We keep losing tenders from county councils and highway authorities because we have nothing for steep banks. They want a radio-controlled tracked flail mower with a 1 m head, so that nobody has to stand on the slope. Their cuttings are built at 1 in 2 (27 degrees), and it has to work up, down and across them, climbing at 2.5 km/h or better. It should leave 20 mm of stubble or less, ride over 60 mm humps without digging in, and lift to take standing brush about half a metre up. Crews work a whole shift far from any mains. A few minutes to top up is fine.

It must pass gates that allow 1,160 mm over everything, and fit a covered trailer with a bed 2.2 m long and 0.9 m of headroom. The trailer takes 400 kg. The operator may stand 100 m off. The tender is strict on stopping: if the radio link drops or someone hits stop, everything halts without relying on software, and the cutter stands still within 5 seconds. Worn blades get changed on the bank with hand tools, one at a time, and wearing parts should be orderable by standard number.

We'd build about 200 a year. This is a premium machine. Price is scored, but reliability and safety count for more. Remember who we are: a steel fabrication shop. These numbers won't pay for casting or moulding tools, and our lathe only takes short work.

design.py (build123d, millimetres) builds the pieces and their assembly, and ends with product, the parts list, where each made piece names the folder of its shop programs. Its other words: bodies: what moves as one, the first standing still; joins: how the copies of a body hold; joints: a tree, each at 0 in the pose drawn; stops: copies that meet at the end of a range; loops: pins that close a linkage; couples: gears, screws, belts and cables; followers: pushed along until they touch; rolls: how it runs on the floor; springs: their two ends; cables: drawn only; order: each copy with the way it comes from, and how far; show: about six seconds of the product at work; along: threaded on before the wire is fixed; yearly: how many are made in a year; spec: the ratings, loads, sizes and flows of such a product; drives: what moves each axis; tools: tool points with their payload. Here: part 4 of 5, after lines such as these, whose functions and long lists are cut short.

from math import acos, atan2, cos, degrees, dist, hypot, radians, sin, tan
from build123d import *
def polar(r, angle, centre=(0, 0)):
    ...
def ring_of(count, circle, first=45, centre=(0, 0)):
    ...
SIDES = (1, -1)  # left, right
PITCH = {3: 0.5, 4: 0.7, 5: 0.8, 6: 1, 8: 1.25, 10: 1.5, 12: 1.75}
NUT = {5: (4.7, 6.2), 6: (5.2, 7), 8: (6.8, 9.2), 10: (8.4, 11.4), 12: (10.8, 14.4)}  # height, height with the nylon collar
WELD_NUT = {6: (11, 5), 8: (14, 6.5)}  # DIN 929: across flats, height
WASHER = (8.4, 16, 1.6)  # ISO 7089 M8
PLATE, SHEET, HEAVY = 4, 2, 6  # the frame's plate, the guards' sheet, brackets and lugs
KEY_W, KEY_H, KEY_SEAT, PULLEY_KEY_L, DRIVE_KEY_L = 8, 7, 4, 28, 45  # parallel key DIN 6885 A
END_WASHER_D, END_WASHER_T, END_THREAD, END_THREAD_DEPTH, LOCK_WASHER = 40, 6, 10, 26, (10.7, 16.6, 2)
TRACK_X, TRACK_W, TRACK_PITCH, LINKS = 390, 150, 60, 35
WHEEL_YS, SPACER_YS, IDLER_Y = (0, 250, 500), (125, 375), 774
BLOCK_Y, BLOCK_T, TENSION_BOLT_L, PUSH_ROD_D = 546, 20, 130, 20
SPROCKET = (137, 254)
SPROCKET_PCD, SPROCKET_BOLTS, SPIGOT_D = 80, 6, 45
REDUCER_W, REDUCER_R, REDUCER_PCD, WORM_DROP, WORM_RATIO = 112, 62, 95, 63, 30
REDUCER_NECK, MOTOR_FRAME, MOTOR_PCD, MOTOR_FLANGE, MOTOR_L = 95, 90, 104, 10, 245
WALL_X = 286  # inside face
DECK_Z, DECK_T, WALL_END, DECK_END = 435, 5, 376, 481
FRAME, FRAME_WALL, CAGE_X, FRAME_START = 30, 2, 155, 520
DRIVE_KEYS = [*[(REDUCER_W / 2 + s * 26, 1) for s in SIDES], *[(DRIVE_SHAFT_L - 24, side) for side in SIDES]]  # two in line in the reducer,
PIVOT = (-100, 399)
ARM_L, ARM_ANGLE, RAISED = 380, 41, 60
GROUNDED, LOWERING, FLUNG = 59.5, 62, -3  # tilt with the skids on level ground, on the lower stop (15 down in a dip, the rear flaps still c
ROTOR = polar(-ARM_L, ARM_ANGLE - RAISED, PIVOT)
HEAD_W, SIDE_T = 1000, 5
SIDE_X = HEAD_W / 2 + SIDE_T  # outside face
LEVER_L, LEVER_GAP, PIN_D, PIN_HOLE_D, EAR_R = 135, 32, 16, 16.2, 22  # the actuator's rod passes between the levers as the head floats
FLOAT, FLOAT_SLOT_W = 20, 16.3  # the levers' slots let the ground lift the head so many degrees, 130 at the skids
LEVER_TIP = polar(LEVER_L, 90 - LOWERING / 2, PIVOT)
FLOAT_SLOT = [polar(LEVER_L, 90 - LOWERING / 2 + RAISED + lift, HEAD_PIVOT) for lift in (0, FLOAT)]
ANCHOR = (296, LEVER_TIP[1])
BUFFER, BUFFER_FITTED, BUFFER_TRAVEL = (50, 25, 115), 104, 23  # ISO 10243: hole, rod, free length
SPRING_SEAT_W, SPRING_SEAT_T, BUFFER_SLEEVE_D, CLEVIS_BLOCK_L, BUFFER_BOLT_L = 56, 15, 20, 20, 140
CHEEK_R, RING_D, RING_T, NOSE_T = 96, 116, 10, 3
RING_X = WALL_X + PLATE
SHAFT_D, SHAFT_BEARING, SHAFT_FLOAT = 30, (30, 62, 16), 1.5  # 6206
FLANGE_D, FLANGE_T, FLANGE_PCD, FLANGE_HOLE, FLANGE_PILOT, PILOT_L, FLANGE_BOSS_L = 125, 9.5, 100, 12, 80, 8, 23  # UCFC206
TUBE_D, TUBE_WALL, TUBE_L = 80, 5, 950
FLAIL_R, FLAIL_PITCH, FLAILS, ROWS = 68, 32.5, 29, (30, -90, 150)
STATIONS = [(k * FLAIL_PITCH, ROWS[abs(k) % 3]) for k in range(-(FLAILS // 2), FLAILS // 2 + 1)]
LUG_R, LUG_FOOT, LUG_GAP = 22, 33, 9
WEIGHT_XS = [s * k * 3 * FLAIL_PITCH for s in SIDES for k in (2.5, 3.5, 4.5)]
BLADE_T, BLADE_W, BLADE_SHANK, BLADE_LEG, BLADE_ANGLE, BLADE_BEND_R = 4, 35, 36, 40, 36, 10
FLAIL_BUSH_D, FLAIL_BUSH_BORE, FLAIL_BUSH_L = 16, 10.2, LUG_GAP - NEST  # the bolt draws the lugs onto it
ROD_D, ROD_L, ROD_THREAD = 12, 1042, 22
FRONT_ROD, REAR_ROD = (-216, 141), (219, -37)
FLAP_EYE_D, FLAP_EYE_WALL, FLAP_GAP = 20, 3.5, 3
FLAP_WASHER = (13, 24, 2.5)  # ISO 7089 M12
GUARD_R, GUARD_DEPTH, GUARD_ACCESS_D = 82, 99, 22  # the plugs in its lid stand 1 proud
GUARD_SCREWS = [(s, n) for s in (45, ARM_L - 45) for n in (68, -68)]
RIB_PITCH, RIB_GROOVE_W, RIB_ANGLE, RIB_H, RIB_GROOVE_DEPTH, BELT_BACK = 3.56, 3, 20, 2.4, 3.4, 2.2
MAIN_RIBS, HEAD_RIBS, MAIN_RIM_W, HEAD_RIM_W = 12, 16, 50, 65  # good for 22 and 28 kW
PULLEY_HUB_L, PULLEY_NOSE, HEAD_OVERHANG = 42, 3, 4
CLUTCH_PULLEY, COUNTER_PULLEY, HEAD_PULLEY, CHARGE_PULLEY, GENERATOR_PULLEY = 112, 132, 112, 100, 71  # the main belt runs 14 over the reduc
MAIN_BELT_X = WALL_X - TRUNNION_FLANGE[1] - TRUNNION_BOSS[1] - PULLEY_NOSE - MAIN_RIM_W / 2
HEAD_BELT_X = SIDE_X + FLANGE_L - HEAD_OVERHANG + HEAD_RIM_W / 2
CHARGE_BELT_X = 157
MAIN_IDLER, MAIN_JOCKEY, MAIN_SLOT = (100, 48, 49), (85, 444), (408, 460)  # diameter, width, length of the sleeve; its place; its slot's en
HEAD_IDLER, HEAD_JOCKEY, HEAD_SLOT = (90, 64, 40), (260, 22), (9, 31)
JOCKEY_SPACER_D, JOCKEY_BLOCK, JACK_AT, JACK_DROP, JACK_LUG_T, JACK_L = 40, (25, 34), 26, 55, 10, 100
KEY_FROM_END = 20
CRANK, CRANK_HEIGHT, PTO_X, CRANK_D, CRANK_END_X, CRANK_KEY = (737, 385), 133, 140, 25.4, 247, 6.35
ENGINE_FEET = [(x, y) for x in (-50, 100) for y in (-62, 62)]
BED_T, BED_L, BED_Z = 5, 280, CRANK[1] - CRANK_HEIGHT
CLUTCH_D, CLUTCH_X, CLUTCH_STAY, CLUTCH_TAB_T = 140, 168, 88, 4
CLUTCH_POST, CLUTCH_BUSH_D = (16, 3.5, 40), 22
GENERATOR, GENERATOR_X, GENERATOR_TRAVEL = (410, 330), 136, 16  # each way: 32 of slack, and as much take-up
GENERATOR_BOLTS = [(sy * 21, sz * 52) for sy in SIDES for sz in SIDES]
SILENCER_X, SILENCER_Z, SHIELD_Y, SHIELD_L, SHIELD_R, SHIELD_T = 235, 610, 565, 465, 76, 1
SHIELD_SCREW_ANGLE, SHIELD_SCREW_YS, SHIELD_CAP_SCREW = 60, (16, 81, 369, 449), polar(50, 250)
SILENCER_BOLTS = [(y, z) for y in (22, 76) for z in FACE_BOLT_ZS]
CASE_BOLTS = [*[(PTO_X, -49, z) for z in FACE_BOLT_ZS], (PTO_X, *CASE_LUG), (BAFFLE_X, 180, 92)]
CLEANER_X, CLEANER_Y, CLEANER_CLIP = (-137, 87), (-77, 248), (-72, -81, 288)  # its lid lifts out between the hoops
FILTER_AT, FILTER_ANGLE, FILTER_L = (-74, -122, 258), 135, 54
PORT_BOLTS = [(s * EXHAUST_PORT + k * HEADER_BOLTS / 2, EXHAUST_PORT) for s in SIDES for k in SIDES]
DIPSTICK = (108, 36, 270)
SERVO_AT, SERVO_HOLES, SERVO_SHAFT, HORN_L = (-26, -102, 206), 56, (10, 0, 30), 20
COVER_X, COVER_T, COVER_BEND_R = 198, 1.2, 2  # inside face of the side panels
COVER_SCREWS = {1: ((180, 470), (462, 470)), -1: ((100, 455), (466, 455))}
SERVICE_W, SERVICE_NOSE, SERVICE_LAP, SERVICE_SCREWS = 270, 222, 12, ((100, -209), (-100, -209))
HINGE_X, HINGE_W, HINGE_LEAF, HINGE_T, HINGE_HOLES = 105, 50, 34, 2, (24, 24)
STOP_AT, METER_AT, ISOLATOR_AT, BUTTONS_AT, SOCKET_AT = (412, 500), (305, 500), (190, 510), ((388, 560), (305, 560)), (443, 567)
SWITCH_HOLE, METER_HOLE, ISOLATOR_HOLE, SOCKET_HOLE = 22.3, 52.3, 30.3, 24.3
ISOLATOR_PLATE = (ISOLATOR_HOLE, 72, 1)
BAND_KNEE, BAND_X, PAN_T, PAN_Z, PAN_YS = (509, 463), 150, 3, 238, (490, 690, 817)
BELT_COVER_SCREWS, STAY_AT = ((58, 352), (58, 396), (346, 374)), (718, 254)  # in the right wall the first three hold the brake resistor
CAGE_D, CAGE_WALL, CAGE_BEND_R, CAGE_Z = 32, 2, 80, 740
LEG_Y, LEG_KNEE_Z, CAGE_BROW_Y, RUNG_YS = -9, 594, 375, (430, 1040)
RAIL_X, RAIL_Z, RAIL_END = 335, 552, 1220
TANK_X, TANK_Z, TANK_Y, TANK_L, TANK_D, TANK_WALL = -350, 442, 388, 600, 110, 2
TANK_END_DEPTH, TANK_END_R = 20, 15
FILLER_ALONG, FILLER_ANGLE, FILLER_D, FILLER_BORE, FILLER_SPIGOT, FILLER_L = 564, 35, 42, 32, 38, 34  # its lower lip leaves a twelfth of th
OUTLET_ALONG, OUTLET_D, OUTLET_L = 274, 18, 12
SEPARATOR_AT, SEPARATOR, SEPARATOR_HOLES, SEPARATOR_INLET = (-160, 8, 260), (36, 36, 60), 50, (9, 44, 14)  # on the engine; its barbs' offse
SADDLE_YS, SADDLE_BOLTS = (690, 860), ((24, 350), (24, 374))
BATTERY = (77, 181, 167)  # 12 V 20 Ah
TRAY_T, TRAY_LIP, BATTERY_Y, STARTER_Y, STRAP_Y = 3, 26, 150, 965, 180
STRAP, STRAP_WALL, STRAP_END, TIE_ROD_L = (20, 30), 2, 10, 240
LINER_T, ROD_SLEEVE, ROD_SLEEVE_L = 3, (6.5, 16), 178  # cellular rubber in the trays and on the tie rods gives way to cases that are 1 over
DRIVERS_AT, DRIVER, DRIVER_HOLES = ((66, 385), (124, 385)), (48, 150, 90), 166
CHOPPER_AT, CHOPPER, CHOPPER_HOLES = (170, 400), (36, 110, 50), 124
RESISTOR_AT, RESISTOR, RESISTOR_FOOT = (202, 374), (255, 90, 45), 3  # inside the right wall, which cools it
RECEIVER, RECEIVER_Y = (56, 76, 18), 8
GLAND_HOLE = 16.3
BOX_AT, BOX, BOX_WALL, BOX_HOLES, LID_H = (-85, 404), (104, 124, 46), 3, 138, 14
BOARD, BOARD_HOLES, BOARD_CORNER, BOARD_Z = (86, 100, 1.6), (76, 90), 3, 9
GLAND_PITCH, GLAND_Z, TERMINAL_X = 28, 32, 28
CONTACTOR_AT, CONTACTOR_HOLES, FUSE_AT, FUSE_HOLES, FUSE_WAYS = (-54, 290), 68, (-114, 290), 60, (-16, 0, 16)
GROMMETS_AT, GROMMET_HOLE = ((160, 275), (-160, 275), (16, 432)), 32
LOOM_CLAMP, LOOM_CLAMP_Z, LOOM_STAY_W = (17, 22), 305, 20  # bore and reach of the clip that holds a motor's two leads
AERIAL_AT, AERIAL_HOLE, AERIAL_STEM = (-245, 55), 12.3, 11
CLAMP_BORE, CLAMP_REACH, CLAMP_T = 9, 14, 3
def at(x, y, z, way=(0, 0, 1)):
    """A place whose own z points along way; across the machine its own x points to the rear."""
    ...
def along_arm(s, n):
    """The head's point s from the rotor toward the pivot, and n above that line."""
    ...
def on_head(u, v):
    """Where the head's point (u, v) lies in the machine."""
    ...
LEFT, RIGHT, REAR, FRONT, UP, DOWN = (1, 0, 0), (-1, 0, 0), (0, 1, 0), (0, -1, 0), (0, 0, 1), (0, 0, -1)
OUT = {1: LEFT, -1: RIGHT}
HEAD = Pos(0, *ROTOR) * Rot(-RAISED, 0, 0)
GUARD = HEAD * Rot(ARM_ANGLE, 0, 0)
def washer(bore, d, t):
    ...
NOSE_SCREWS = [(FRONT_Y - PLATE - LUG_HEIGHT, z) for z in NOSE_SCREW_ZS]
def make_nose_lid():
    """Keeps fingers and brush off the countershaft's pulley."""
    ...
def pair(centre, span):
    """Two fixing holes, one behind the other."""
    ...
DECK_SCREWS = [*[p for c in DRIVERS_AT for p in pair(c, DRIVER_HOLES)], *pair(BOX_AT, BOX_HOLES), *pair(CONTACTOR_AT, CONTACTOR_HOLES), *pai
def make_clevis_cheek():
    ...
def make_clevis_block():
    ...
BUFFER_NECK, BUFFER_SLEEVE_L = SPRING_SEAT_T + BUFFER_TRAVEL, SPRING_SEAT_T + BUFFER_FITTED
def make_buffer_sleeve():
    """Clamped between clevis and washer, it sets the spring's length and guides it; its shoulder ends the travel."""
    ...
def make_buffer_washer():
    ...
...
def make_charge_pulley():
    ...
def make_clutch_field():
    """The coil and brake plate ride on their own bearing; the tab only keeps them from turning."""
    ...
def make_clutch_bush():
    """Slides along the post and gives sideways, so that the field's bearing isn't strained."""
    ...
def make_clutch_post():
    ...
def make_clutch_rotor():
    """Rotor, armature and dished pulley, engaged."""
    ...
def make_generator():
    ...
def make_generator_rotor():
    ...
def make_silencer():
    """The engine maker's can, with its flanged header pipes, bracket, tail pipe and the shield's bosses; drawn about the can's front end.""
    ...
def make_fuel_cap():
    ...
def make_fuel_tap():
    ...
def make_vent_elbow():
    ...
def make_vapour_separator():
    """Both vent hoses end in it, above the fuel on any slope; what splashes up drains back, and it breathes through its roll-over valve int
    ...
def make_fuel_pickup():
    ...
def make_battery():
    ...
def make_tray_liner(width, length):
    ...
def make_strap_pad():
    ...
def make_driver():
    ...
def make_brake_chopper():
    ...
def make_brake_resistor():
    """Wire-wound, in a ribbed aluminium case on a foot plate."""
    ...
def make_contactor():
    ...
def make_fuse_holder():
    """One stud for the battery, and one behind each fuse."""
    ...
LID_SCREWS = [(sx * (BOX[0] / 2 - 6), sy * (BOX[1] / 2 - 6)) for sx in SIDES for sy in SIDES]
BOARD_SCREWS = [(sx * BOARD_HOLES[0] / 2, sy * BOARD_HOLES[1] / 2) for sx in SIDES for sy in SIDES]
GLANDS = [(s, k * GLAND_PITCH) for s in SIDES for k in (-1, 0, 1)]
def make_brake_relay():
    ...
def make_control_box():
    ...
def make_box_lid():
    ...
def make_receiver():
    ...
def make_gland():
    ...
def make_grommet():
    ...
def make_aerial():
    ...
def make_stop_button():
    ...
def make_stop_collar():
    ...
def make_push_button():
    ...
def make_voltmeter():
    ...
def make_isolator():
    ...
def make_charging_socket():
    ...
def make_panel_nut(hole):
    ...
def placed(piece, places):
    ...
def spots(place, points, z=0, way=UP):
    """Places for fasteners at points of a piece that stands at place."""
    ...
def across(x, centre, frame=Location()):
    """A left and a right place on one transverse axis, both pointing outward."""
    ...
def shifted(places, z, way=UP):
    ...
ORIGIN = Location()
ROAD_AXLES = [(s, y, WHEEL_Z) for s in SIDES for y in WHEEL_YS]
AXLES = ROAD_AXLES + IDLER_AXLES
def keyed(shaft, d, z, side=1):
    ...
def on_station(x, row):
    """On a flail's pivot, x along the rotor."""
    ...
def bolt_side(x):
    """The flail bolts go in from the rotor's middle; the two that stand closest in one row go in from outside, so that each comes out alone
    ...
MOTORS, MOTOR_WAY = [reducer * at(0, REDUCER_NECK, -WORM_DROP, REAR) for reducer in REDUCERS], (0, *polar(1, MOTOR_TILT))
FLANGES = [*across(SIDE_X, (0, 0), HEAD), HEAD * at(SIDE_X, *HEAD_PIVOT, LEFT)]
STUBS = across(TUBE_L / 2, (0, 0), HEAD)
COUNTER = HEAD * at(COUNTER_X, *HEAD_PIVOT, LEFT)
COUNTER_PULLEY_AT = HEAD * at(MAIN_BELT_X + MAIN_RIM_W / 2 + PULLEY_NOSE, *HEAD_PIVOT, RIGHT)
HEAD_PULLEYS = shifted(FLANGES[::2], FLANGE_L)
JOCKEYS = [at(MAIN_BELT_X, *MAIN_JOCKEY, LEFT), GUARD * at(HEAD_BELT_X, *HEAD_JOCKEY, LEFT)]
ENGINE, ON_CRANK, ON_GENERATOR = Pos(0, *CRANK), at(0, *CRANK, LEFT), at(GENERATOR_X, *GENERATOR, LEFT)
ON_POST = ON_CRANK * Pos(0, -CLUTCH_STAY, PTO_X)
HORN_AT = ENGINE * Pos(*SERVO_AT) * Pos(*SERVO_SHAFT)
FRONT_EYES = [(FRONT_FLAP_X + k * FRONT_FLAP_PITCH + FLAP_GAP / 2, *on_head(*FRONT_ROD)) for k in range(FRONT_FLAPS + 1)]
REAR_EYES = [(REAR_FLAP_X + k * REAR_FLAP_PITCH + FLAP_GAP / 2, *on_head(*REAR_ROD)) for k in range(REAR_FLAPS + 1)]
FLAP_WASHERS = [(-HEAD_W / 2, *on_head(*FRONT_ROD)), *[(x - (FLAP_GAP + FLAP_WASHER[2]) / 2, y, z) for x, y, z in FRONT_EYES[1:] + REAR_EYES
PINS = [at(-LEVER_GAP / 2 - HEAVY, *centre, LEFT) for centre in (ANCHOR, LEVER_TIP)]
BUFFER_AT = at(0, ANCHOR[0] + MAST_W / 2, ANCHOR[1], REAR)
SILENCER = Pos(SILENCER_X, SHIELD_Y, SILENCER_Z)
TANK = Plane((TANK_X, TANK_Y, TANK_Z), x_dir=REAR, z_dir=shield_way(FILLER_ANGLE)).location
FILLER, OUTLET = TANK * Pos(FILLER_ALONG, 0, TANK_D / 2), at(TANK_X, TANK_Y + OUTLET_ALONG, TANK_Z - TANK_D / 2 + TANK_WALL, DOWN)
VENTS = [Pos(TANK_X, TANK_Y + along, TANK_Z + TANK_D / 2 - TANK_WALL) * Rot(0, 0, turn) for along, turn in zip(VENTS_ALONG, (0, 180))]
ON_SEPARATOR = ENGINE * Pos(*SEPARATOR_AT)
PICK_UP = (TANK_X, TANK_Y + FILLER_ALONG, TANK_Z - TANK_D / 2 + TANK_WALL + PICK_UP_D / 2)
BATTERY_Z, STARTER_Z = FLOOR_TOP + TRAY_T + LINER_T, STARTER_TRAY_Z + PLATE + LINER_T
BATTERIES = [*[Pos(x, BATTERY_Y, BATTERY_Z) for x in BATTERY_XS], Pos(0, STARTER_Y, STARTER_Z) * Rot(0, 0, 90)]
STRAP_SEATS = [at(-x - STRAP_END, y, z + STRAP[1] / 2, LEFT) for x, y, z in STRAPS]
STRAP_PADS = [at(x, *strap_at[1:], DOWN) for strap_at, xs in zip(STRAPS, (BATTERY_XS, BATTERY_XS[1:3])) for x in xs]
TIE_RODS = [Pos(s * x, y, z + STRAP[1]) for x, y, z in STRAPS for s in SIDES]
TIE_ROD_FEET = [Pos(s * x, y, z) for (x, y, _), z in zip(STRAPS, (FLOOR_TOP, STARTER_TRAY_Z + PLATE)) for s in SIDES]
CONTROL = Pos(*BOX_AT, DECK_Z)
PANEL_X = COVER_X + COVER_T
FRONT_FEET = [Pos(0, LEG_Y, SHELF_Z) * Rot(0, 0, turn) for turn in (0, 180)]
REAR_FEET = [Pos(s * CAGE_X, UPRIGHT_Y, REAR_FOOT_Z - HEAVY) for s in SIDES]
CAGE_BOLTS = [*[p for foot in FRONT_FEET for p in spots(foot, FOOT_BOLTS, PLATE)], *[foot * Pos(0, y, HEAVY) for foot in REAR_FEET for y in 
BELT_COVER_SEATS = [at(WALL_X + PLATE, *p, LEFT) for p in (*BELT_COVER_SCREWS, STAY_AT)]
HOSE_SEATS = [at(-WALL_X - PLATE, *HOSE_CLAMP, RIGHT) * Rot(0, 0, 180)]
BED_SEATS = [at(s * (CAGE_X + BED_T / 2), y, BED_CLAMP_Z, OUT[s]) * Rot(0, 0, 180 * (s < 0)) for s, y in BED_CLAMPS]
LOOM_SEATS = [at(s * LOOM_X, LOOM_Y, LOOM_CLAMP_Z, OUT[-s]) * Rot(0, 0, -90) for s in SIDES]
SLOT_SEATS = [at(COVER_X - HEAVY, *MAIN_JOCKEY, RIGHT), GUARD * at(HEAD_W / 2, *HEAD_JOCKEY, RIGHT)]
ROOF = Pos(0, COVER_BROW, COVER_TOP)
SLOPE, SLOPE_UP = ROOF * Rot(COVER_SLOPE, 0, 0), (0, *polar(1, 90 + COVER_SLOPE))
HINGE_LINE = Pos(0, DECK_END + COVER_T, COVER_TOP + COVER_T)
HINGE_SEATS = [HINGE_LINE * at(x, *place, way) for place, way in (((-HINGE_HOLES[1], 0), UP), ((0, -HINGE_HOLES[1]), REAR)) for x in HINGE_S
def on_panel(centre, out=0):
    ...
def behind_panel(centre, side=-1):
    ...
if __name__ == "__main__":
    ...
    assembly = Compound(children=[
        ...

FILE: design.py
        *placed(make_nut(10), [p for face in FLANGES[:2] for p in spots(face, ring_of(4, FLANGE_PCD), -SIDE_T, DOWN)]),  # Flange nut
        *placed(make_bolt(10, 25), spots(FLANGES[2], ring_of(4, FLANGE_PCD), FLANGE_T)),  # Sleeve bolt
        FLANGES[1] * make_bearing_cap(),  # Bearing cap-1

        at(-TUBE_L / 2, *ROTOR, LEFT) * make_rotor_tube(),  # Rotor tube-1
        STUBS[0] * make_drive_stub(),  # Drive stub-1
        STUBS[1] * make_plain_stub(),  # Plain stub-1
        *placed(make_lug(), [at(x + offset, *ROTOR, LEFT) * Rot(0, 0, row) for x, row in STATIONS for offset in (LUG_GAP / 2, -LUG_GAP / 2 - HEAVY)]),  # Lug
        *placed(make_balance_weight(), [at(x, *ROTOR, LEFT) * Rot(0, 0, ROWS[0]) for x in WEIGHT_XS]),  # Balance weight
        *placed(make_flail_bush(), [on_station(x, row) * at(-FLAIL_BUSH_L / 2, 0, 0, LEFT) for x, row in STATIONS]),  # Flail bush
        *placed(make_blade(), [on_station(x, row) * Rot(0, 0, turn) for x, row in STATIONS for turn in (0, 180)]),  # Blade
        *placed(make_bolt(10, 35), [on_station(x, row) * at(bolt_side(x) * (LUG_GAP / 2 + HEAVY), 0, 0, OUT[bolt_side(x)]) for x, row in STATIONS]),  # Flail bolt
        *placed(make_nut(10), [on_station(x, row) * at(-bolt_side(x) * (LUG_GAP / 2 + HEAVY), 0, 0, OUT[-bolt_side(x)]) for x, row in STATIONS]),  # Flail nut
        *placed(make_flap_rod(), [HEAD * at(-ROD_L / 2, *rod, LEFT) for rod in (FRONT_ROD, REAR_ROD)]),  # Flap rod
        *placed(make_nut(12), [p for rod in (FRONT_ROD, REAR_ROD) for p in across(SIDE_X, rod, HEAD)]),  # Flap rod nut
        *placed(make_front_flap(), [Pos(*p) for p in FRONT_EYES[:-1]]),  # Front flap
        *placed(make_front_flap_eye(), [at(*p, LEFT) for p in FRONT_EYES[:-1]]),  # Front flap eye
        *placed(make_rear_flap(), [Pos(*p) for p in REAR_EYES[:-1]]),  # Rear flap
        *placed(make_rear_flap_eye(), [at(*p, LEFT) for p in REAR_EYES[:-1]]),  # Rear flap eye
        *placed(washer(*FLAP_WASHER), [at(*p, LEFT) for p in FLAP_WASHERS]),  # Flap washer
        at(FLAP_GAP - HEAD_W / 2, *on_head(*FRONT_ROD), LEFT) * make_flap_spacer(),  # Flap spacer-1

        COUNTER * make_countershaft(),  # Countershaft-1
        at(COUNTER_BEARING_X + SHAFT_BEARING[2], *PIVOT, LEFT) * make_countershaft_spacer(),  # Countershaft spacer-1
        COUNTER_PULLEY_AT * Pos(0, 0, -SHAFT_BEARING[2]) * make_outer_ring(SHAFT_BEARING),  # Shaft bearing outer-1
        COUNTER_PULLEY_AT * Pos(0, 0, -SHAFT_BEARING[2]) * make_inner_ring(SHAFT_BEARING),  # Shaft bearing inner-1
        *placed(make_key(PULLEY_KEY_L), [keyed(STUBS[0], SHAFT_D, DRIVE_JOURNAL[1] - KEY_FROM_END), *[keyed(COUNTER, SHAFT_D, *key) for key in COUNTER_KEYS[::-1]]]),  # Pulley key
        *placed(make_pulley(HEAD_PULLEY, HEAD_RIBS, -HEAD_OVERHANG, HEAD_RIM_W), HEAD_PULLEYS),  # Head pulley
        COUNTER_PULLEY_AT * make_pulley(COUNTER_PULLEY, MAIN_RIBS, PULLEY_NOSE, MAIN_RIM_W),  # Counter pulley-1

        at(COVER_X, *MAIN_JOCKEY, LEFT) * make_main_jockey_spacer(),  # Main jockey spacer-1
        GUARD * at(SIDE_X, *HEAD_JOCKEY, LEFT) * make_head_jockey_spacer(),  # Head jockey spacer-1
        JOCKEYS[0] * make_jockey_sleeve(MAIN_IDLER[2]),  # Jockey sleeve-1
        JOCKEYS[0] * make_jockey_roller(*MAIN_IDLER),  # Jockey roller-1
        JOCKEYS[1] * make_jockey_sleeve(HEAD_IDLER[2]),  # Head jockey sleeve-1
        JOCKEYS[1] * make_jockey_roller(*HEAD_IDLER),  # Head jockey roller-1
        JOCKEYS[0] * Pos(0, 0, MAIN_IDLER[2] / 2) * make_bolt(12, 80),  # Main jockey bolt-1
        JOCKEYS[1] * Pos(0, 0, HEAD_IDLER[2] / 2) * make_bolt(12, 100),  # Head jockey bolt-1
        *placed(make_jockey_block(), SLOT_SEATS),  # Jockey block
        *placed(make_jack_lug(), [seat * Pos(0, JACK_DROP, 0) for seat in SLOT_SEATS]),  # Jack lug
        *placed(make_bolt(8, JACK_L), [seat * at(0, -JOCKEY_BLOCK[0] / 2, JACK_AT, FRONT) for seat in SLOT_SEATS]),  # Jack screw
        at(MAIN_BELT_X, 0, 0, LEFT) * make_ribbed_belt(MAIN_RIBS, (PIVOT, COUNTER_PULLEY / 2), (CRANK, CLUTCH_PULLEY / 2), (MAIN_JOCKEY, -MAIN_IDLER[0] / 2 - BELT_BACK)),  # Main belt-1
        GUARD * at(HEAD_BELT_X, 0, 0, LEFT) * make_ribbed_belt(HEAD_RIBS, ((0, 0), HEAD_PULLEY / 2), ((ARM_L, 0), HEAD_PULLEY / 2), (HEAD_JOCKEY, -HEAD_IDLER[0] / 2 - BELT_BACK)),  # Head belt-1
        at(CHARGE_BELT_X, 0, 0, LEFT) * make_charge_belt(),  # Charge belt-1
        GUARD * Pos(SIDE_X, ARM_L / 2, 0) * make_guard_band(),  # Guard band-1
        GUARD * Pos(SIDE_X, ARM_L / 2, 0) * Rot(180, 0, 0) * make_guard_rear_band(),  # Guard rear band-1
        GUARD * Pos(SIDE_X + GUARD_DEPTH - SHEET, 0, 0) * make_guard_lid(),  # Guard lid-1
        *placed(make_guard_tab(), [GUARD * at(SIDE_X, s, n, LEFT) * Rot(0, 0, 180 * (n < 0)) for s, n in GUARD_SCREWS]),  # Guard tab
        *placed(make_weld_nut(8), [GUARD * at(HEAD_W / 2, *p, RIGHT) for p in GUARD_SCREWS]),  # Guard nut
        *placed(make_screw(8, 16, 13, 8), [GUARD * at(SIDE_X + PLATE, *p, LEFT) for p in GUARD_SCREWS]),  # Guard screw
        *placed(make_guard_plug(), [GUARD * at(SIDE_X + GUARD_DEPTH, *p, LEFT) for p in GUARD_SCREWS]),  # Guard plug
        Pos(COVER_X - NOSE_T, 0, 0) * make_nose_lid(),  # Nose lid-1
        *placed(make_screw(6, 10, 10.5, 3.3), [at(COVER_X - NOSE_T, *p, RIGHT) for p in NOSE_SCREWS]),  # Nose screw
        Pos(0, *ANCHOR) * make_actuator(),  # Actuator-1
        Pos(0, *LEVER_TIP) * make_actuator_rod(),  # Actuator rod-1
        *placed(make_clevis_pin(), PINS),  # Clevis pin
        *placed(make_clip(), shifted(PINS, PIN_GRIP + 0.1)),  # Pin clip
        *placed(make_clevis_cheek(), [Pos(x, *ANCHOR) for x in (LEVER_GAP / 2, -LEVER_GAP / 2 - HEAVY)]),  # Clevis cheek
        BUFFER_AT * Pos(0, 0, -CLEVIS_BLOCK_L) * make_clevis_block(),  # Clevis block-1
        BUFFER_AT * make_buffer_sleeve(),  # Buffer sleeve-1
        BUFFER_AT * Pos(0, 0, SPRING_SEAT_T) * make_buffer_spring(),  # Buffer spring-1
        BUFFER_AT * Pos(0, 0, BUFFER_SLEEVE_L) * make_buffer_washer(),  # Buffer washer-1
        BUFFER_AT * Pos(0, 0, BUFFER_SLEEVE_L + HEAVY) * make_bolt(12, BUFFER_BOLT_L),  # Buffer bolt-1

        ENGINE * make_engine(),  # Engine-1
        ENGINE * Pos(*CLEANER_CLIP) * make_cleaner_clip(),  # Cleaner clip-1
        ENGINE * at(*FILTER_AT, shield_way(FILTER_ANGLE)) * make_fuel_filter(),  # Fuel filter-1
        *placed(make_bolt(8, 16), [ENGINE * at(*p, LEFT) for p in CASE_BOLTS]),  # Case bolt
        ON_CRANK * make_crankshaft(),  # Crankshaft-1
        ENGINE * Pos(*DIPSTICK) * make_dipstick(),  # Dipstick-1
        *placed(make_bolt(10, 25), spots(ENGINE, ENGINE_FEET, -CRANK_HEIGHT - BED_T, DOWN)),  # Engine bolt
        ENGINE * Pos(*SERVO_AT) * make_throttle_servo(),  # Throttle servo-1
        HORN_AT * make_servo_horn(),  # Servo horn-1
        *placed(make_screw(4, 10, 7, 4), spots(ENGINE * Pos(*SERVO_AT), ring_of(2, SERVO_HOLES, 0), 3)),  # Servo screw
        ON_CRANK * make_charge_pulley(),  # Charge pulley-1
        ON_CRANK * make_clutch_field(),  # Clutch field-1
        ON_CRANK * make_clutch_rotor(),  # Clutch rotor-1
        ON_POST * Pos(0, 0, CLUTCH_X - PTO_X) * make_clutch_bush(),  # Clutch bush-1
        ON_POST * make_clutch_post(),  # Clutch post-1
        ON_POST * Pos(0, 0, CLUTCH_POST[2]) * make_bolt(8, 55),  # Clutch bolt-1
        ON_GENERATOR * make_generator(),  # Generator-1
        ON_GENERATOR * make_generator_rotor(),  # Generator rotor-1
        *placed(washer(*WASHER), spots(ON_GENERATOR, GENERATOR_BOLTS, HEAVY)),  # Generator washer
        *placed(make_bolt(8, 20), spots(ON_GENERATOR, GENERATOR_BOLTS, HEAVY + WASHER[2])),  # Generator bolt
        SILENCER * make_silencer(),  # Silencer-1
        *placed(make_bolt(8, 20), spots(ON_CRANK, (*SILENCER_BOLTS, *PORT_BOLTS), PTO_X + PLATE)),  # Silencer bolt
        SILENCER * make_heat_shield(),  # Heat shield-1
        *placed(make_shield_cap(), [SILENCER * Pos(0, y, 0) for y in (2 - SHIELD_T, SHIELD_L - 2)]),  # Shield cap
        *placed(make_bolt(5, 10), [SILENCER * at(0, y, 0, shield_way(SHIELD_SCREW_ANGLE)) * Pos(0, 0, SHIELD_R) for y in SHIELD_SCREW_YS]),  # Shield screw
        *placed(make_bolt(5, 10), [SILENCER * at(SHIELD_CAP_SCREW[0], y, SHIELD_CAP_SCREW[1], way) for y, way in ((2 - SHIELD_T, FRONT), (SHIELD_L - 2 + SHIELD_T, REAR))]),  # Cap screw
        TANK * make_tank_tube(),  # Tank tube-1
        *placed(make_tank_end(), [at(TANK_X, TANK_Y - TANK_END_DEPTH, TANK_Z, REAR), at(TANK_X, TANK_Y + TANK_L + TANK_END_DEPTH, TANK_Z, FRONT)]),  # Tank end
        *placed(make_outlet_boss(), [OUTLET, *VENTS]),  # Outlet boss
        *placed(make_vent_elbow(), shifted(VENTS, OUTLET_L)),  # Vent elbow
        ON_SEPARATOR * make_vapour_separator(),  # Vapour separator-1
        *placed(make_screw(5, 10, 8.5, 5), spots(ON_SEPARATOR, pair((0, 0), SEPARATOR_HOLES), PLATE)),  # Separator screw
        FILLER * make_filler_neck(),  # Filler neck-1
        FILLER * Pos(0, 0, FILLER_L) * make_fuel_cap(),  # Fuel cap-1
        OUTLET * Pos(0, 0, OUTLET_L) * make_fuel_tap(),  # Fuel tap-1
        at(*PICK_UP, REAR) * make_fuel_pickup(),  # Fuel pickup-1
        *placed(make_saddle(), [Pos(0, y, 0) for y in SADDLE_YS]),  # Saddle
        *placed(make_bolt(6, 16), [at(-WALL_X - 2 * PLATE, *p, RIGHT) for p in CARRIER_BOLTS]),  # Saddle bolt
        *placed(make_nut(6), [at(-WALL_X, *p, LEFT) for p in CARRIER_BOLTS]),  # Saddle nut
        *placed(make_cable_clamp(CLAMP_BORE, CLAMP_REACH), HOSE_SEATS + BED_SEATS),  # Cable clamp
        *placed(make_bolt(6, 16), shifted(HOSE_SEATS + BED_SEATS, CLAMP_T)),  # Clamp bolt
        *placed(make_nut(6), shifted(HOSE_SEATS, -PLATE, DOWN) + shifted(BED_SEATS, -BED_T, DOWN)),  # Clamp nut
        *placed(make_cable_clamp(*LOOM_CLAMP), LOOM_SEATS),  # Loom clamp
        *placed(make_bolt(6, 10), shifted(LOOM_SEATS, CLAMP_T)),  # Loom bolt

        Pos(0, BATTERY_Y, BATTERY_Z - LINER_T) * make_tray_liner(BATTERY[1], 4 * BATTERY[0]),  # Battery liner-1
        Pos(0, STARTER_Y, STARTER_Z - LINER_T) * make_tray_liner(*BATTERY[:2]),  # Starter liner-1
        *placed(make_battery(), BATTERIES),  # Battery
        *placed(make_strap_pad(), STRAP_PADS),  # Strap pad
        STRAP_SEATS[0] * make_battery_strap(),  # Battery strap-1
        STRAP_SEATS[1] * make_starter_strap(),  # Starter strap-1
        *placed(make_stud(6, TIE_ROD_L), shifted(TIE_RODS, 11)),  # Tie rod
        *placed(washer(*ROD_SLEEVE, ROD_SLEEVE_L + TRAY_T), TIE_ROD_FEET[:2]),  # Rod sleeve
        *placed(washer(*ROD_SLEEVE, ROD_SLEEVE_L), TIE_ROD_FEET[2:]),  # Starter rod sleeve
        *placed(make_nut(6), [*TIE_RODS, *[at(*p.position, DOWN) for p in shifted(TIE_ROD_FEET, -PLATE)]]),  # Strap nut
        *placed(make_driver(), [Pos(*p, DECK_Z) for p in DRIVERS_AT]),  # Motor driver
        Pos(*CHOPPER_AT, DECK_Z) * make_brake_chopper(),  # Brake chopper-1
        at(-WALL_X, *RESISTOR_AT, LEFT) * make_brake_resistor(),  # Brake resistor-1
        *placed(make_bolt(6, 16), [at(-RING_X, *p, RIGHT) for p in BELT_COVER_SCREWS]),  # Resistor bolt
        *placed(make_nut(6), [at(RESISTOR_FOOT - WALL_X, *p, LEFT) for p in BELT_COVER_SCREWS]),  # Resistor nut
        Pos(*CONTACTOR_AT, DECK_Z) * make_contactor(),  # Contactor-1
        Pos(*FUSE_AT, DECK_Z) * make_fuse_holder(),  # Fuse holder-1
        CONTROL * make_control_box(),  # Control box-1
        CONTROL * Pos(0, 0, BOARD_Z) * make_control_board(),  # Control board-1
        CONTROL * Pos(0, -10, BOARD_Z + BOARD[2]) * make_brake_relay(),  # Brake relay-1
        *placed(make_screw(3, 8, 5.5, 3), spots(CONTROL, BOARD_SCREWS, BOARD_Z + BOARD[2])),  # Board screw
        *placed(make_gland(), [CONTROL * at(s * BOX[0] / 2, y, GLAND_Z, OUT[s]) for s, y in GLANDS]),  # Gland
        *placed(make_panel_nut(GLAND_HOLE), [CONTROL * at(s * (BOX[0] / 2 - BOX_WALL), y, GLAND_Z, OUT[-s]) for s, y in GLANDS]),  # Gland nut
        CONTROL * Pos(0, 0, BOX[2]) * make_box_lid(),  # Box lid-1
        CONTROL * Pos(0, RECEIVER_Y, BOX[2] + LID_H - BOX_WALL) * make_receiver(),  # Receiver-1
        *placed(make_screw(4, 25, 7, 4), spots(CONTROL, LID_SCREWS, BOX[2] + LID_H)),  # Lid screw
        *placed(make_screw(5, 10, 8.5, 5), spots(ORIGIN, DECK_SCREWS, DECK_Z + PLATE)),  # Deck screw
        *placed(make_grommet(), spots(ORIGIN, GROMMETS_AT, DECK_Z)),  # Grommet
        Pos(*AERIAL_AT, DECK_Z) * make_aerial(),  # Aerial-1
        at(*AERIAL_AT, DECK_Z - DECK_T, DOWN) * make_panel_nut(AERIAL_HOLE),  # Aerial nut-1

        ROOF * make_cover_roof(),  # Cover roof-1
        SLOPE * make_cover_front(),  # Cover front-1
        Pos(COVER_X, 0, 0) * make_cover_left(),  # Cover left-1
        Pos(-PANEL_X, 0, 0) * make_switch_panel(),  # Switch panel-1
        Pos(0, DECK_END, 0) * make_cover_back(),  # Cover back-1
        *placed(make_clinch_nut(), spots(SLOPE, SERVICE_SCREWS, -COVER_T, DOWN)),  # Clinch nut
        ROOF * make_service_lid(),  # Service lid-1
        *placed(make_screw(6, 8, 10.5, 3.3), spots(SLOPE, SERVICE_SCREWS, COVER_T)),  # Service screw
        *placed(make_lid_hinge(), [HINGE_LINE * Pos(s * HINGE_X, 0, 0) for s in SIDES]),  # Lid hinge
        *placed(make_bolt(5, 12), shifted(HINGE_SEATS, HINGE_T)),  # Hinge screw
        *placed(make_nut(5), shifted(HINGE_SEATS, -COVER_T, DOWN)),  # Hinge nut
        *placed(make_screw(6, 10, 10.5, 3.3), [at(s * PANEL_X, *p, OUT[s]) for s in SIDES for p in COVER_SCREWS[s]]),  # Cover screw
        on_panel(STOP_AT) * make_stop_collar(),  # Stop collar-1
        on_panel(STOP_AT, 2) * make_stop_button(),  # Stop button-1
        *placed(make_push_button(), [on_panel(p) for p in BUTTONS_AT]),  # Push button
        on_panel(METER_AT) * make_voltmeter(),  # Voltmeter-1
        on_panel(ISOLATOR_AT) * washer(*ISOLATOR_PLATE),  # Isolator plate-1
        on_panel(ISOLATOR_AT, ISOLATOR_PLATE[2]) * make_isolator(),  # Isolator-1
        at(PANEL_X, *SOCKET_AT, LEFT) * make_charging_socket(),  # Charging socket-1
        *placed(make_panel_nut(SWITCH_HOLE), [behind_panel(p) for p in (STOP_AT, *BUTTONS_AT)]),  # Switch nut
        behind_panel(METER_AT) * make_panel_nut(METER_HOLE),  # Meter nut-1
        behind_panel(ISOLATOR_AT) * make_panel_nut(ISOLATOR_HOLE),  # Isolator nut-1
        behind_panel(SOCKET_AT, 1) * make_panel_nut(SOCKET_HOLE),  # Socket nut-1
        ORIGIN * make_cover_stay(),  # Cover stay-1
        *placed(make_bolt(6, 20), [at(CAGE_X + BED_T / 2 + PAN_T, *p, LEFT) for p in STAY_BOLTS]),  # Stay bolt
        *placed(make_nut(6), [at(CAGE_X - BED_T / 2, *p, RIGHT) for p in STAY_BOLTS]),  # Stay nut
        Pos(WALL_X + PLATE, 0, 0) * make_belt_cover(),  # Belt cover-1
        ORIGIN * make_belt_cover_band(),  # Belt cover band-1
        *placed(make_weld_nut(6), shifted(BELT_COVER_SEATS[:-1], -PLATE, DOWN) + shifted(BELT_COVER_SEATS[-1:], -PAN_T, DOWN)),  # Belt cover nut
        *placed(make_bolt(6, 12), shifted(BELT_COVER_SEATS, SHEET)),  # Belt cover bolt

        *placed(make_hoop(), [Pos(s * CAGE_X, 0, 0) for s in SIDES]),  # Hoop
        *placed(make_rung(), [Pos(0, y, CAGE_Z) * Rot(90, 0, 0) for y in RUNG_YS]),  # Rung
        Pos(0, 0, CAGE_Z) * make_canopy(),  # Canopy-1
        *placed(make_wing_screw(), spots(ORIGIN, CANOPY_SCREWS, CAGE_Z + SHEET / 2)),  # Canopy screw
        Pos(0, 0, RAIL_Z) * make_waist_rail(),  # Waist rail-1
        *placed(make_front_foot(), FRONT_FEET),  # Front foot
        *placed(make_rear_foot(), REAR_FEET),  # Rear foot
        *placed(make_bolt(8, 25), CAGE_BOLTS),  # Cage bolt
        *placed(make_nut(8), shifted(CAGE_BOLTS[:4], -PLATE - HEAVY, DOWN) + shifted(CAGE_BOLTS[4:], -2 * HEAVY, DOWN)),  # Cage nut
    ])


# ---------------------------------------------------------------- product

def c(name, *numbers):
    """Copies of a piece by their numbers."""
    return [f"{name}-{k}" for k in numbers or (1,)]


def upto(name, last, first=1, step=1):
    return c(name, *range(first, last + 1, step))


def of(name, count, k):
    """The k-th set of count copies, counted from 0."""
    return upto(name, (k + 1) * count, k * count + 1)


def shaft_ends(*numbers):
    return [copy for name in ("End washer", "Lock washer", "End bolt") for copy in c(name, *numbers)]


def made(finish, material, *names):
    return {name: {"folder": name.lower().replace(" ", "_"), "material": material, "finish": finish} for name in names}


def standard(size, *names, **more):
    return {name: {"bought": size, **more} for name in names}


def unit(description, finish, grams, material="mild steel S235", **more):
    return {"bought": description, "finish": finish, "material": material, "grams": grams, **more}


def thread(d, start, way, length, male=False, pitch=None):
    return {"male": male, "d": d, "pitch": pitch or PITCH[d], "from": list(start), "to": [p + w * length for p, w in zip(start, way)]}


def panel_part(description, finish, grams, hole, depth):
    return unit(description, finish, grams, "PA6", threads=[thread(hole - 0.3, (0, 0, 0), DOWN, depth, True, 1.5)])


def weld_nut(d, finish, grams):
    return unit(f"weld nut DIN 929 M{d}", finish, grams, threads=[thread(d, (0, 0, 0), UP, WELD_NUT[d][1])])


def panel_nut(hole):
    return unit(f"panel nut M{hole - 0.3:.0f} x 1.5", "black plastic", 6, "PA6", threads=[thread(hole - 0.3, (0, 0, 0), UP, 5, False, 1.5)])


BLACK, ORANGE, YELLOW_ZINC, ZINC = "#1c1c1f paint", "#e8561c paint", "#c9b566 zinc steel", "zinc steel"
S235, S355, DC01, C45 = "mild steel S235", "structural steel S355", "steel DC01", "steel C45"
REDUCER = "worm reducer gearbox size 63, 30:1, hollow output 25, double-lip seals"
MOTOR = "brushless servo motor 48 V 1500 W 3000 rpm with encoder and spring-applied brake"
ENGINE_NAME = "petrol engine, V-twin 764 cc 17 kW at 3600 rpm, electric start, 12 V charging coil, fuel pump and filter, harness with start and ignition relays and a 15 A fuse"
CLUTCH = f"electromagnetic clutch and brake 12 V 50 W 170 N m with pulley {MAIN_RIBS} PK {CLUTCH_PULLEY}, braking with 12 N m"
ACTUATOR = "linear actuator 48 V 400 W, 8 kN, 15 mm/s, stroke 150, self-locking screw, with driver, adjustable limit switches and fused lead, IP65"
GENERATOR_NAME = "generator 56 V 3000 W with pulley XPA 71, regulator and battery sensor (charging held to 6 A, temperature compensated)"
SERVO = "sealed servo 12 V 10 W, 2 N m, aluminium case"
MAIN_ROLLER, HEAD_ROLLER = [f"flat belt idler {d} x {width} on sealed ball bearings, bore 12" for d, width, _ in (MAIN_IDLER, HEAD_IDLER)]

pieces = {
    **made(BLACK, S235, "Floor", "Cross tube", "Wall", "Cheek ring", "Front plate", "Deck", "Inner wall", "Cover lug", "Mast", "Generator bracket", "Cage shelf", "Frame tube", "Slant tube", "Upright",
           "Upright cap", "Rear plate", "Engine bed", "Tank carrier", "Battery tray", "Starter tray", "Track beam", "Sprocket bracket", "Tension guide", "Tension block", "Fork", "Push rod", "Skid", "Skid web",
           "Lug", "Front flap", "Front flap eye", "Rear flap", "Rear flap eye", "Guard tab", "Tank tube", "Outlet boss", "Filler neck", "Saddle", "Battery strap", "Starter strap", "Cover stay",
           "Hoop", "Rung", "Waist rail", "Front foot", "Rear foot", "Nose guard", "Nose lid", "Beam rib", "Yoke", "Balance weight", "Belly plate", "Outrigger", "Jack lug",
           "Spring seat", "Clevis cheek", "Clevis block", "Loom stay"),
    **made(BLACK, DC01, "Guard band", "Guard rear band", "Guard lid", "Belt cover", "Belt cover band", "Heat shield", "Shield cap", "Tank end", "Canopy"),
    **made(BLACK, S355, "Rotor tube", "Drive stub", "Plain stub"),
    **made(BLACK, "wear steel 450 HB", "Sprocket"),
    **made(BLACK, C45, "Sprocket hub"),
    **made(ORANGE, S235, "Hood", "Left side plate", "Right side plate", "Head arm", "Lever", "Torque tube", "Pivot boss", "Shaft sleeve", "Sleeve flange", "Stop pin"),
    **made(ORANGE, DC01, "Cover roof", "Cover front", "Cover left", "Switch panel", "Cover back", "Service lid"),
    **made(YELLOW_ZINC, S235, "Wheel dish", "Wheel hub", "Idler disc", "Idler washer"),
    **made(ZINC, S235, "Beam spacer", "Drive spacer", "Countershaft spacer", "Buffer washer", "Flap rod", "Flap spacer", "Main jockey spacer", "Head jockey spacer", "Jockey block", "Clutch post"),
    **made("#26262a zinc steel", S355, "End washer"),
    **made(ZINC, C45, "Clevis pin", "Buffer sleeve"),
    **made("blackened steel", C45, "Drive shaft", "Countershaft", "Trunnion", "Wheel bush", "Idler bush"),
    **made("blackened steel", "alloy steel 42CrMo4", "Blade", "Flail bush"),
    **made("phosphor bronze", "phosphor bronze", "Pivot bush"),
    **made("green plastic", "FR4", "Control board"),
    # every screw in a tapped hole, weld nut or clinch nut, but for the wing screws, is set with medium-strength thread lock
    **standard("ISO4017 M12x140", "Axle bolt", finish="blackened steel"),
    **standard("ISO4017 M12x150", "Idler bolt", finish="blackened steel"),
    **standard(f"ISO4017 M12x{BUFFER_BOLT_L}", "Buffer bolt"),
    **standard("ISO4017 M12x100", "Head jockey bolt"),
    **standard("ISO4017 M12x80", "Main jockey bolt"),

    **standard("ISO4017 M10x30", "Flange bolt"),
    **standard("ISO4017 M10x25", "End bolt", "Engine bolt", "Skid bolt", "Sleeve bolt", finish="blackened steel"),
    **standard(f"ISO4017 M8x{JACK_L}", "Jack screw"),
    **standard("ISO4017 M8x55", "Clutch bolt"),
    **standard("ISO4017 M8x16", "Case bolt"),
    **standard("ISO4017 M8x20", "Generator bolt", "Silencer bolt"),
    **standard("ISO4017 M8x20", "Sprocket bolt", finish="blackened steel"),
    **standard("ISO4017 M8x30", "Drive bearing bolt"),
    **standard("ISO4017 M8x25", "Cage bolt"),
    **standard(f"ROD M6x{TIE_ROD_L}", "Tie rod"),
    **standard("ISO4017 M6x20", "Stay bolt"),
    **standard("ISO4017 M6x10", "Loom bolt"),
    **standard("ISO4017 M6x16", "Saddle bolt", "Clamp bolt", "Resistor bolt", finish=YELLOW_ZINC),
    **standard("ISO4017 M6x12", "Belt cover bolt", finish=YELLOW_ZINC),
    **standard("ISO4017 M5x12", "Hinge screw", finish=YELLOW_ZINC),
    **standard("ISO4017 M5x10", "Shield screw", "Cap screw", finish="blackened steel"),
    **standard("ISO4762 M8x25", "Trunnion screw"),
    **standard("ISO4762 M8x16", "Reducer screw", "Guard screw"),
    **standard("ISO4762 M6x20", "Motor screw"),
    **standard("ISO4762 M5x10", "Deck screw", "Separator screw"),
    **standard("ISO4762 M4x25", "Lid screw"),
    **standard("ISO4762 M4x10", "Servo screw"),
    **standard("ISO4762 M3x8", "Board screw"),
    **standard("ISO7380 M6x12", "Belly screw"),
    **standard("ISO7380 M6x10", "Cover screw", finish=YELLOW_ZINC),
    **standard("ISO7380 M6x10", "Nose screw"),
    **standard("ISO7380 M6x8", "Service screw"),
    **standard("CLINCH M6", "Clinch nut"),
    **standard("ISO4026 M6x6", "Set screw"),
    **standard("ISO7040 M12", "Axle nut", "Idler nut", "Flap rod nut"),
    **standard("ISO7040 M10", "Flange nut"),
    **standard("ISO7040 M10", "Skid nut", finish=YELLOW_ZINC),
    **standard("ISO7040 M8", "Drive bearing nut", "Cage nut"),
    **standard("ISO7040 M6", "Strap nut", "Saddle nut", "Stay nut", "Clamp nut", "Resistor nut"),
    **standard("ISO7040 M5", "Hinge nut"),
    **standard("ISO4032 M12", "Tension nut"),
    **standard("ISO7089 M12", "Flap washer", finish=YELLOW_ZINC),
    **standard("ISO7089 M8", "Generator washer"),
    **standard("DIN6799 12", "Pin clip"),
    **standard("GLAND M16", "Gland"),
    "Tension bolt": unit(f"socket head screw M12 x {TENSION_BOLT_L}, threaded to the head, class 8.8", "blackened steel", 115, C45, threads=[thread(12, (0, 0, 0), DOWN, TENSION_BOLT_L, True)]),
    "Flail bolt": unit("flail bolt M10 x 35, class 10.9, plain for 19 under the head", "blackened steel", 33, "alloy steel 42CrMo4", threads=[thread(10, (0, 0, -19), DOWN, 16, True)]),
    "Flail nut": unit("lock nut ISO 7040 M10, class 10", ZINC, 12, C45, threads=[thread(10, (0, 0, 0), UP, NUT[10][1])]),
    "Pivot shim": unit("pack of shim rings DIN 988 50 x 62, chosen to leave 0.5 of end play", "steel", 20),
    "Lid hinge": unit("butt hinge 50 x 76", ZINC, 70),
    "Canopy screw": unit("captive wing screw M6 x 12 with a nylon locking patch", ZINC, 10, threads=[thread(6, (0, 0, 0), DOWN, 12, True)]),
    "Belly nut": weld_nut(6, BLACK, 3),
    "Drive key": unit("parallel key DIN 6885 A 8 x 7 x 45", "steel", 19, C45),
    "Pulley key": unit("parallel key DIN 6885 A 8 x 7 x 28", "steel", 12, C45),
    "Lock washer": unit("wedge-lock washer pair M10", ZINC, 2, C45),
    "Guard nut": weld_nut(8, ORANGE, 6),
    "Belt cover nut": weld_nut(6, BLACK, 3),
    "Grease nipple": unit("grease nipple DIN 71412 A M6 x 1", ZINC, 3, threads=[thread(6, (0, 0, 0), DOWN, 5.5, True)]),
    "Cable clamp": unit("rubber-lined P-clip DIN 3016, 9 x 12", ZINC, 7),
    "Loom clamp": unit("rubber-lined P-clip DIN 3016, 17 x 12", ZINC, 10),
    "Wheel bearing outer": unit("ball bearing 6204-2RS", "blackened steel", 70),
    "Wheel bearing inner": unit("ball bearing 6204-2RS", "steel", 40),
    "Shaft bearing outer": unit("ball bearing 6206-2RS", "steel", 130),
    "Shaft bearing inner": unit("ball bearing 6206-2RS", "steel", 70),
    "Flange housing": unit("flange bearing UCFC206", "#4a5a58 paint", 1000, "cast iron"),
    "Flange insert": unit("flange bearing UCFC206", "steel", 300, threads=[thread(6, (-SHAFT_D / 2, 0, SET_SCREW_Z), RIGHT, 7)]),
    "Bearing cap": unit("end cap for a 206 bearing housing", "black plastic", 30, "PP"),
    "Tube plug": unit("ribbed plug for tube 50 x 3", "black rubber", 14, "rubber EPDM"),
    "Drive bearing housing": unit("flange bearing SBLF205", BLACK, 290, "cast iron"),
    "Drive bearing insert": unit("flange bearing SBLF205", "steel", 140),
    "Track": unit("rubber track 150 x 60 x 35 with steel cords, and a steel core in each link", "#2b2826 rubber", 12500, "rubber NR"),
    "Reducer case": unit(REDUCER, "grey paint", 3400, "aluminium A380", threads=[*[thread(8, (s * REDUCER_W / 2, y, z), OUT[-s], 18) for s in SIDES for y, z in ring_of(4, REDUCER_PCD)],
                                                                               *[thread(6, (x, REDUCER_NECK, z - WORM_DROP), FRONT, 14) for x, z in MOTOR_SCREWS]]),
    "Worm wheel": unit(REDUCER, "phosphor bronze", 2000, "phosphor bronze"),
    "Worm": unit(REDUCER, "steel", 800),
    "Motor stator": unit(MOTOR, BLACK, 4900, "aluminium A380"),
    "Motor rotor": unit(MOTOR, "steel", 2200),
    "Actuator": unit(ACTUATOR, "aluminium", 4700, "aluminium 6063-T6"),
    "Actuator rod": unit(ACTUATOR, "chrome", 1200),
    "Buffer spring": unit("die spring ISO 10243 50 x 115, red, 215 N/mm, fitted at 104", "red paint", 640, "spring steel"),
    "Engine": unit(ENGINE_NAME, "#2c2c30 paint", 42000, "aluminium A380", threads=[
        *[thread(10, (x, y, -CRANK_HEIGHT), UP, 26) for x, y in ENGINE_FEET], *[thread(8, p, RIGHT, 20) for p in FACE_THREADS], *[thread(5, p, DOWN, 10) for p in SEPARATOR_THREADS],
        *[thread(4, (SERVO_AT[0] + s * SERVO_HOLES / 2, *SERVO_AT[1:]), DOWN, 10) for s in SIDES]]),
    "Crankshaft": unit(ENGINE_NAME, "steel", 11000, threads=[thread(END_THREAD, (0, 0, CRANK_END_X - 0.5), DOWN, END_THREAD_DEPTH)]),
    "Cleaner clip": unit(ENGINE_NAME, ZINC, 6, "spring steel"),
    "Fuel filter": unit(ENGINE_NAME, "#cdbdb4 plastic", 20, "PA6"),
    "Dipstick": unit("oil dipstick of the engine", "#e0a010 plastic", 40, "PA6-GF30"),
    "Throttle servo": unit(SERVO, BLACK, 75, "aluminium 6061-T6"),
    "Servo horn": unit(SERVO, "aluminium", 8, "aluminium 6061-T6"),
    "Charge pulley": unit("V-belt pulley 1 x SPA 100, bore 25.4", "blackened steel", 900, "cast iron"),
    "Head pulley": unit("ribbed-belt pulley 16 PK 112, bore 30", "blackened steel", 3000, "cast iron"),
    "Counter pulley": unit("ribbed-belt pulley 12 PK 132, bore 30", "blackened steel", 3800, "cast iron"),
    "Clutch field": unit(CLUTCH, ZINC, 1500),
    "Clutch rotor": unit(CLUTCH, "steel", 5300),
    "Clutch bush": unit("grommet 16 x 22 x 4", "black rubber", 3, "rubber EPDM"),
    "Generator": unit(GENERATOR_NAME, "aluminium", 4300, "aluminium A380", threads=[thread(8, (x, y, 0), DOWN, 16) for x, y in GENERATOR_BOLTS]),
    "Generator rotor": unit(GENERATOR_NAME, "steel", 2900),
    "Jockey sleeve": unit(MAIN_ROLLER, "steel", 190),
    "Jockey roller": unit(MAIN_ROLLER, ZINC, 750),
    "Head jockey sleeve": unit(HEAD_ROLLER, "steel", 150),
    "Head jockey roller": unit(HEAD_ROLLER, ZINC, 800),
    "Main belt": unit("ribbed belt 12 PK 2075", "black rubber", 470, "rubber EPDM"),
    "Head belt": unit("ribbed belt 16 PK 1155", "black rubber", 350, "rubber EPDM"),
    "Charge belt": unit("V-belt XPA 932", "black rubber", 110, "rubber EPDM"),
    "Silencer": unit("silencer with header pipes and flange gaskets for the 764 cc twin", "#2a2220 paint", 5200, threads=[
        *[thread(5, Vector(0, y, 0) + Vector(shield_way(SHIELD_SCREW_ANGLE)) * (SHIELD_R - SHIELD_T - 12), shield_way(SHIELD_SCREW_ANGLE), 11.8) for y in SHIELD_SCREW_YS],
        *[thread(5, (SHIELD_CAP_SCREW[0], y, SHIELD_CAP_SCREW[1]), REAR, 12) for y in (2, SHIELD_L - 14)]]),
    "Fuel cap": unit("unvented fuel cap M42 x 2 with NBR gasket", "black plastic", 35, "PA6", threads=[thread(FILLER_D, (0, 0, 0), DOWN, 12, False, FILLER_PITCH)]),
    "Fuel tap": unit("elbow fuel tap M10 x 1 with inner hose barb and bonded seal", ZINC, 45, "zinc", threads=[thread(10, (0, 0, 0), DOWN, 10, True, 1)]),
    "Vent elbow": unit("positionable elbow hose barb M10 x 1 with bonded seal", ZINC, 20, threads=[thread(10, (0, 0, 0), DOWN, 10, True, 1)]),
    "Vapour separator": unit("petrol vapour separator with two inlets and a roll-over valve", "black plastic", 60, "PA6"),
    "Fuel pickup": unit("weighted fuel pick-up 20 x 22 with strainer", "brass", 35, "brass C360"),
    "Battery": unit("sealed lead battery 12 V 20 Ah", "dark grey plastic", 6200, "ABS"),
    "Battery liner": unit("self-adhesive cellular rubber sheet 3, 308 x 230", "black rubber", 40, "rubber EPDM"),
    "Starter liner": unit("self-adhesive cellular rubber sheet 3, 181 x 126", "black rubber", 13, "rubber EPDM"),
    "Rod sleeve": unit("cellular rubber tube 6.5 x 16, 181 long", "black rubber", 6, "rubber EPDM"),
    "Starter rod sleeve": unit("cellular rubber tube 6.5 x 16, 178 long", "black rubber", 6, "rubber EPDM"),
    "Strap pad": unit("self-adhesive rubber strip 20 x 10, 40 Shore A, 70 long", "black rubber", 16, "rubber EPDM"),
    "Motor driver": unit("servo driver 48 V 60 A, 120 A peak, with encoder input and separately fed brake output, potted, IP65", "aluminium", 850, "aluminium 6063-T6"),
    "Brake chopper": unit("brake chopper for a 48 V rail, on at 57 V, 40 A, with thermal-switch input and fault contact, potted", "aluminium", 320, "aluminium 6063-T6"),
    "Brake resistor": unit("brake resistor 2.2 ohm 1000 W in an aluminium case, IP65, with thermal switch", "aluminium", 1900, "aluminium 6063-T6"),
    "Contactor": unit("sealed contactor 48 V 250 A with precharge resistor, coil 12 V 6 W", "black plastic", 380, "PBT-GF30"),
    "Fuse holder": unit("covered fuse block 58 V with fuses 200 A, 15 A and 80 A", "black plastic", 130, "PBT-GF30"),
    "Control box": unit("enclosure IP65 124 x 104 x 60, base", "light grey plastic", 130, "ABS", threads=[
        *[thread(4, (x, y, BOX[2]), DOWN, 12) for x, y in LID_SCREWS], *[thread(3, (x, y, BOARD_Z), DOWN, 7) for x, y in BOARD_SCREWS]]),
    "Box lid": unit("enclosure IP65 124 x 104 x 60, clear lid with gasket", "clear", 70, "PC"),  # the board's status lamp is read through it
    "Receiver": unit("safety radio receiver 2.4 GHz 5 V 1.2 W, stop to PL d by two monitored force-guided relays in series, 8 A, sold as a set with its paired two-stick hand transmitter", "black plastic", 90, "ABS"),  # the operator carries the transmitter
    "Brake relay": unit("force-guided relay for circuit boards, coil 12 V, two contacts in series for 1 A at 48 V", "black plastic", 20, "PBT-GF30"),
    "Guard plug": unit("flat plug for a 22 mm hole in 2 mm sheet", "black rubber", 3, "rubber EPDM"),
    "Grommet": unit("grommet 32 x 5", "black rubber", 6, "rubber EPDM"),
    "Aerial": panel_part("stub aerial 2.4 GHz for a 12 mm hole", "black rubber", 30, AERIAL_HOLE, AERIAL_STEM),
    "Stop collar": unit("guard collar for a 22 mm stop button", "yellow plastic", 15, "PA6"),
    "Isolator plate": unit("backing plate 72 for a 30 mm switch", "yellow plastic", 4, "PA6"),
    "Stop button": panel_part("emergency stop button 22 mm, latching, normally closed, 10 A", "red plastic", 60, SWITCH_HOLE, 14),
    "Push button": panel_part("push button 22 mm IP65, 12 V 3 A", "black plastic", 30, SWITCH_HOLE, 14),
    "Voltmeter": panel_part("voltmeter 52 mm, 48 V, with fused lead", "black plastic", 80, METER_HOLE, 14),
    "Isolator": panel_part("two-pole battery isolator switch 48 V 250 A", "red plastic", 220, ISOLATOR_HOLE, 14),
    "Charging socket": panel_part("charging socket 58 V 10 A with flap", "black plastic", 40, SOCKET_HOLE, 14),
    "Switch nut": panel_nut(SWITCH_HOLE),
    "Meter nut": panel_nut(METER_HOLE),
    "Isolator nut": panel_nut(ISOLATOR_HOLE),
    "Socket nut": panel_nut(SOCKET_HOLE),
    "Aerial nut": panel_nut(AERIAL_HOLE),
    "Gland nut": panel_nut(GLAND_HOLE),
}

NAMES = ("left", "right")
WHEELS = [f"{NAMES[s < 0]} wheel {WHEEL_YS.index(y) + 1}" if y in WHEEL_YS else f"{NAMES[s < 0]} idler" for s, y, _ in AXLES]
WHEEL_DISHES = [of("Wheel dish", 2, k) for k in range(len(ROAD_AXLES))] + [of("Idler disc", 1, k) for k in range(2)]
WHEEL_BUSHES = [of("Wheel bush", 2, k) for k in range(len(ROAD_AXLES))] + [of("Idler bush", 2, k) for k in range(2)]
BLADES = [(2 * k + j + 1, x + s * BLADE_T / 2, row) for k, (x, row) in enumerate(STATIONS) for j, s in enumerate(SIDES)]
FLAPS = [(f"{row} flap", k + 1, eyes[k]) for row, eyes in (("Front", FRONT_EYES), ("Rear", REAR_EYES)) for k in range(len(eyes) - 1)]

# Tracks and belts are listed with the body that carries them, but run round their wheels. The belt idlers, the generator and the track idlers
# are set in their slots and then clamped; the service lid is screwed shut; switches, hinges, cap and tap stand as one piece each
bodies = {
    "chassis": c("Floor"),
    "head": [*c("Hood"), *c("Left side plate"), *c("Right side plate"), *upto("Head arm", 2), *upto("Lever", 2), *c("Torque tube"), *upto("Tube plug", 2), *upto("Pivot boss", 2), *c("Shaft sleeve"), *upto("Pivot bush", 2),
             *c("Sleeve flange"), *upto("Sleeve bolt", 4), *upto("Grease nipple", 2), *upto("Guard nut", 4), *upto("Stop pin", 2), *c("Jack lug", 2), *c("Jack screw", 2), *c("Jockey block", 2),
             *upto("Skid", 2), *upto("Skid web", 2), *upto("Skid bolt", 8), *upto("Skid nut", 8), *upto("Flange housing", 3), *upto("Flange bolt", 8), *upto("Flange nut", 8), *c("Bearing cap"),
             *upto("Flap rod", 2), *upto("Flap rod nut", 4), *upto("Flap washer", len(FLAP_WASHERS)), *c("Flap spacer"), *c("Head jockey spacer"), *c("Head jockey sleeve"), *c("Head jockey bolt"),
             *c("Head belt"), *c("Guard band"), *c("Guard rear band"), *c("Guard lid"), *upto("Guard tab", 4), *upto("Guard screw", 4), *upto("Guard plug", 4)],
    "float": [*c("Clevis pin", 2), *c("Pin clip", 2)],
    "rotor": [*c("Rotor tube"), *c("Drive stub"), *c("Plain stub"), *upto("Lug", 2 * FLAILS), *upto("Flail bush", FLAILS), *upto("Flail bolt", FLAILS), *upto("Flail nut", FLAILS),
              *upto("Flange insert", 2), *upto("Set screw", 2), *c("Pulley key"), *c("Head pulley"), *upto("Balance weight", len(WEIGHT_XS)), *shaft_ends(5)],
    "countershaft": [*c("Countershaft"), *c("Countershaft spacer"), *c("Shaft bearing inner"), *c("Flange insert", 3), *c("Set screw", 3), *c("Pulley key", 2, 3), *c("Head pulley", 2), *c("Counter pulley"), *shaft_ends(6, 7)],
    "crankshaft": [*c("Crankshaft"), *c("Charge pulley"), *c("Clutch rotor"), *shaft_ends(8)],  # the clutch is drawn engaged; released, its pulley stands and is braked
    "throttle": c("Servo horn"),
    "generator": c("Generator rotor"),
    "main jockey": c("Jockey roller"),
    "head jockey": c("Head jockey roller"),
    "actuator": c("Actuator"),
    "buffer": [*upto("Clevis cheek", 2), *c("Clevis block"), *c("Buffer sleeve"), *c("Buffer washer"), *c("Buffer bolt"), *c("Clevis pin"), *c("Pin clip")],
    "actuator rod": c("Actuator rod"),
    **{f"{name} sprocket": [*[f"{piece}-{k + 1}" for piece in ("Sprocket", "Sprocket hub", "Drive shaft", "Drive spacer", "Drive bearing insert", "Worm wheel")], *of("Drive key", len(DRIVE_KEYS), k), *of("Sprocket bolt", SPROCKET_BOLTS, k),
                            *shaft_ends(k + 1, k + 3)] for k, name in enumerate(NAMES)},
    **{f"{name} motor": [*c("Motor rotor", k + 1), *c("Worm", k + 1)] for k, name in enumerate(NAMES)},
    **{name: [*c("Wheel hub", k + 1), *WHEEL_DISHES[k], *of("Wheel bearing outer", 2, k)] for k, name in enumerate(WHEELS)},
    **{f"blade {k}": c("Blade", k) for k, _, _ in BLADES},
    **{f"{piece.lower()} {k}": [*c(piece, k), *c(f"{piece} eye", k)] for piece, k, _ in FLAPS},
}


def hinge(name, on, place, axis=LEFT, **more):
    return {"name": name, "type": "hinge", "on": on, "moves": name, "at": list(place), "axis": list(axis), **more}


joints = [
    {**hinge("head", "chassis", (0, *PIVOT), range=[0, LOWERING]), "name": "tilt"},
    {"name": "buffer", "type": "slide", "on": "chassis", "moves": "buffer", "at": list(BUFFER_AT.position), "axis": list(FRONT), "range": [0, BUFFER_TRAVEL]},
    hinge("actuator", "buffer", (0, *ANCHOR), range=[-4, 1]),
    {"name": "stroke", "type": "slide", "on": "actuator", "moves": "actuator rod", "at": [0, *LEVER_TIP], "axis": list(FRONT), "range": [-5, 145]},
    {"name": "float", "type": "turn-slide", "on": "head", "moves": "float", "at": [0, *LEVER_TIP], "axis": [0, *polar(1, 180 + (FLOAT - LOWERING) / 2)], "about": list(LEFT), "range": [0, dist(*FLOAT_SLOT)]},
    *[hinge(f"{name} sprocket", "chassis", (s * TRACK_X, *SPROCKET)) for s, name in zip(SIDES, NAMES)],
    *[hinge(f"{name} motor", "chassis", motor.position, MOTOR_WAY) for motor, name in zip(MOTORS, NAMES)],
    *[hinge(name, "chassis", (s * TRACK_X, y, z)) for name, (s, y, z) in zip(WHEELS, AXLES)],
    hinge("crankshaft", "chassis", (PTO_X, *CRANK)),
    hinge("throttle", "chassis", HORN_AT.position, DOWN, range=[0, 40]),  # its wire pulls the governor lever inside the engine, 14 mm from idle to full speed
    hinge("generator", "chassis", (GENERATOR_X, *GENERATOR)),
    hinge("main jockey", "chassis", (MAIN_BELT_X, *MAIN_JOCKEY)),
    hinge("countershaft", "head", (SIDE_X, *PIVOT)),
    hinge("head jockey", "head", (HEAD_BELT_X, *on_head(*along_arm(*HEAD_JOCKEY)))),
    hinge("rotor", "head", (0, *ROTOR)),
    *[hinge(f"blade {k}", "rotor", on_station(x, row).position, slack=True) for k, x, row in BLADES],
    *[hinge(f"{piece.lower()} {k}", "head", place, slack=True) for piece, k, place in FLAPS],
]
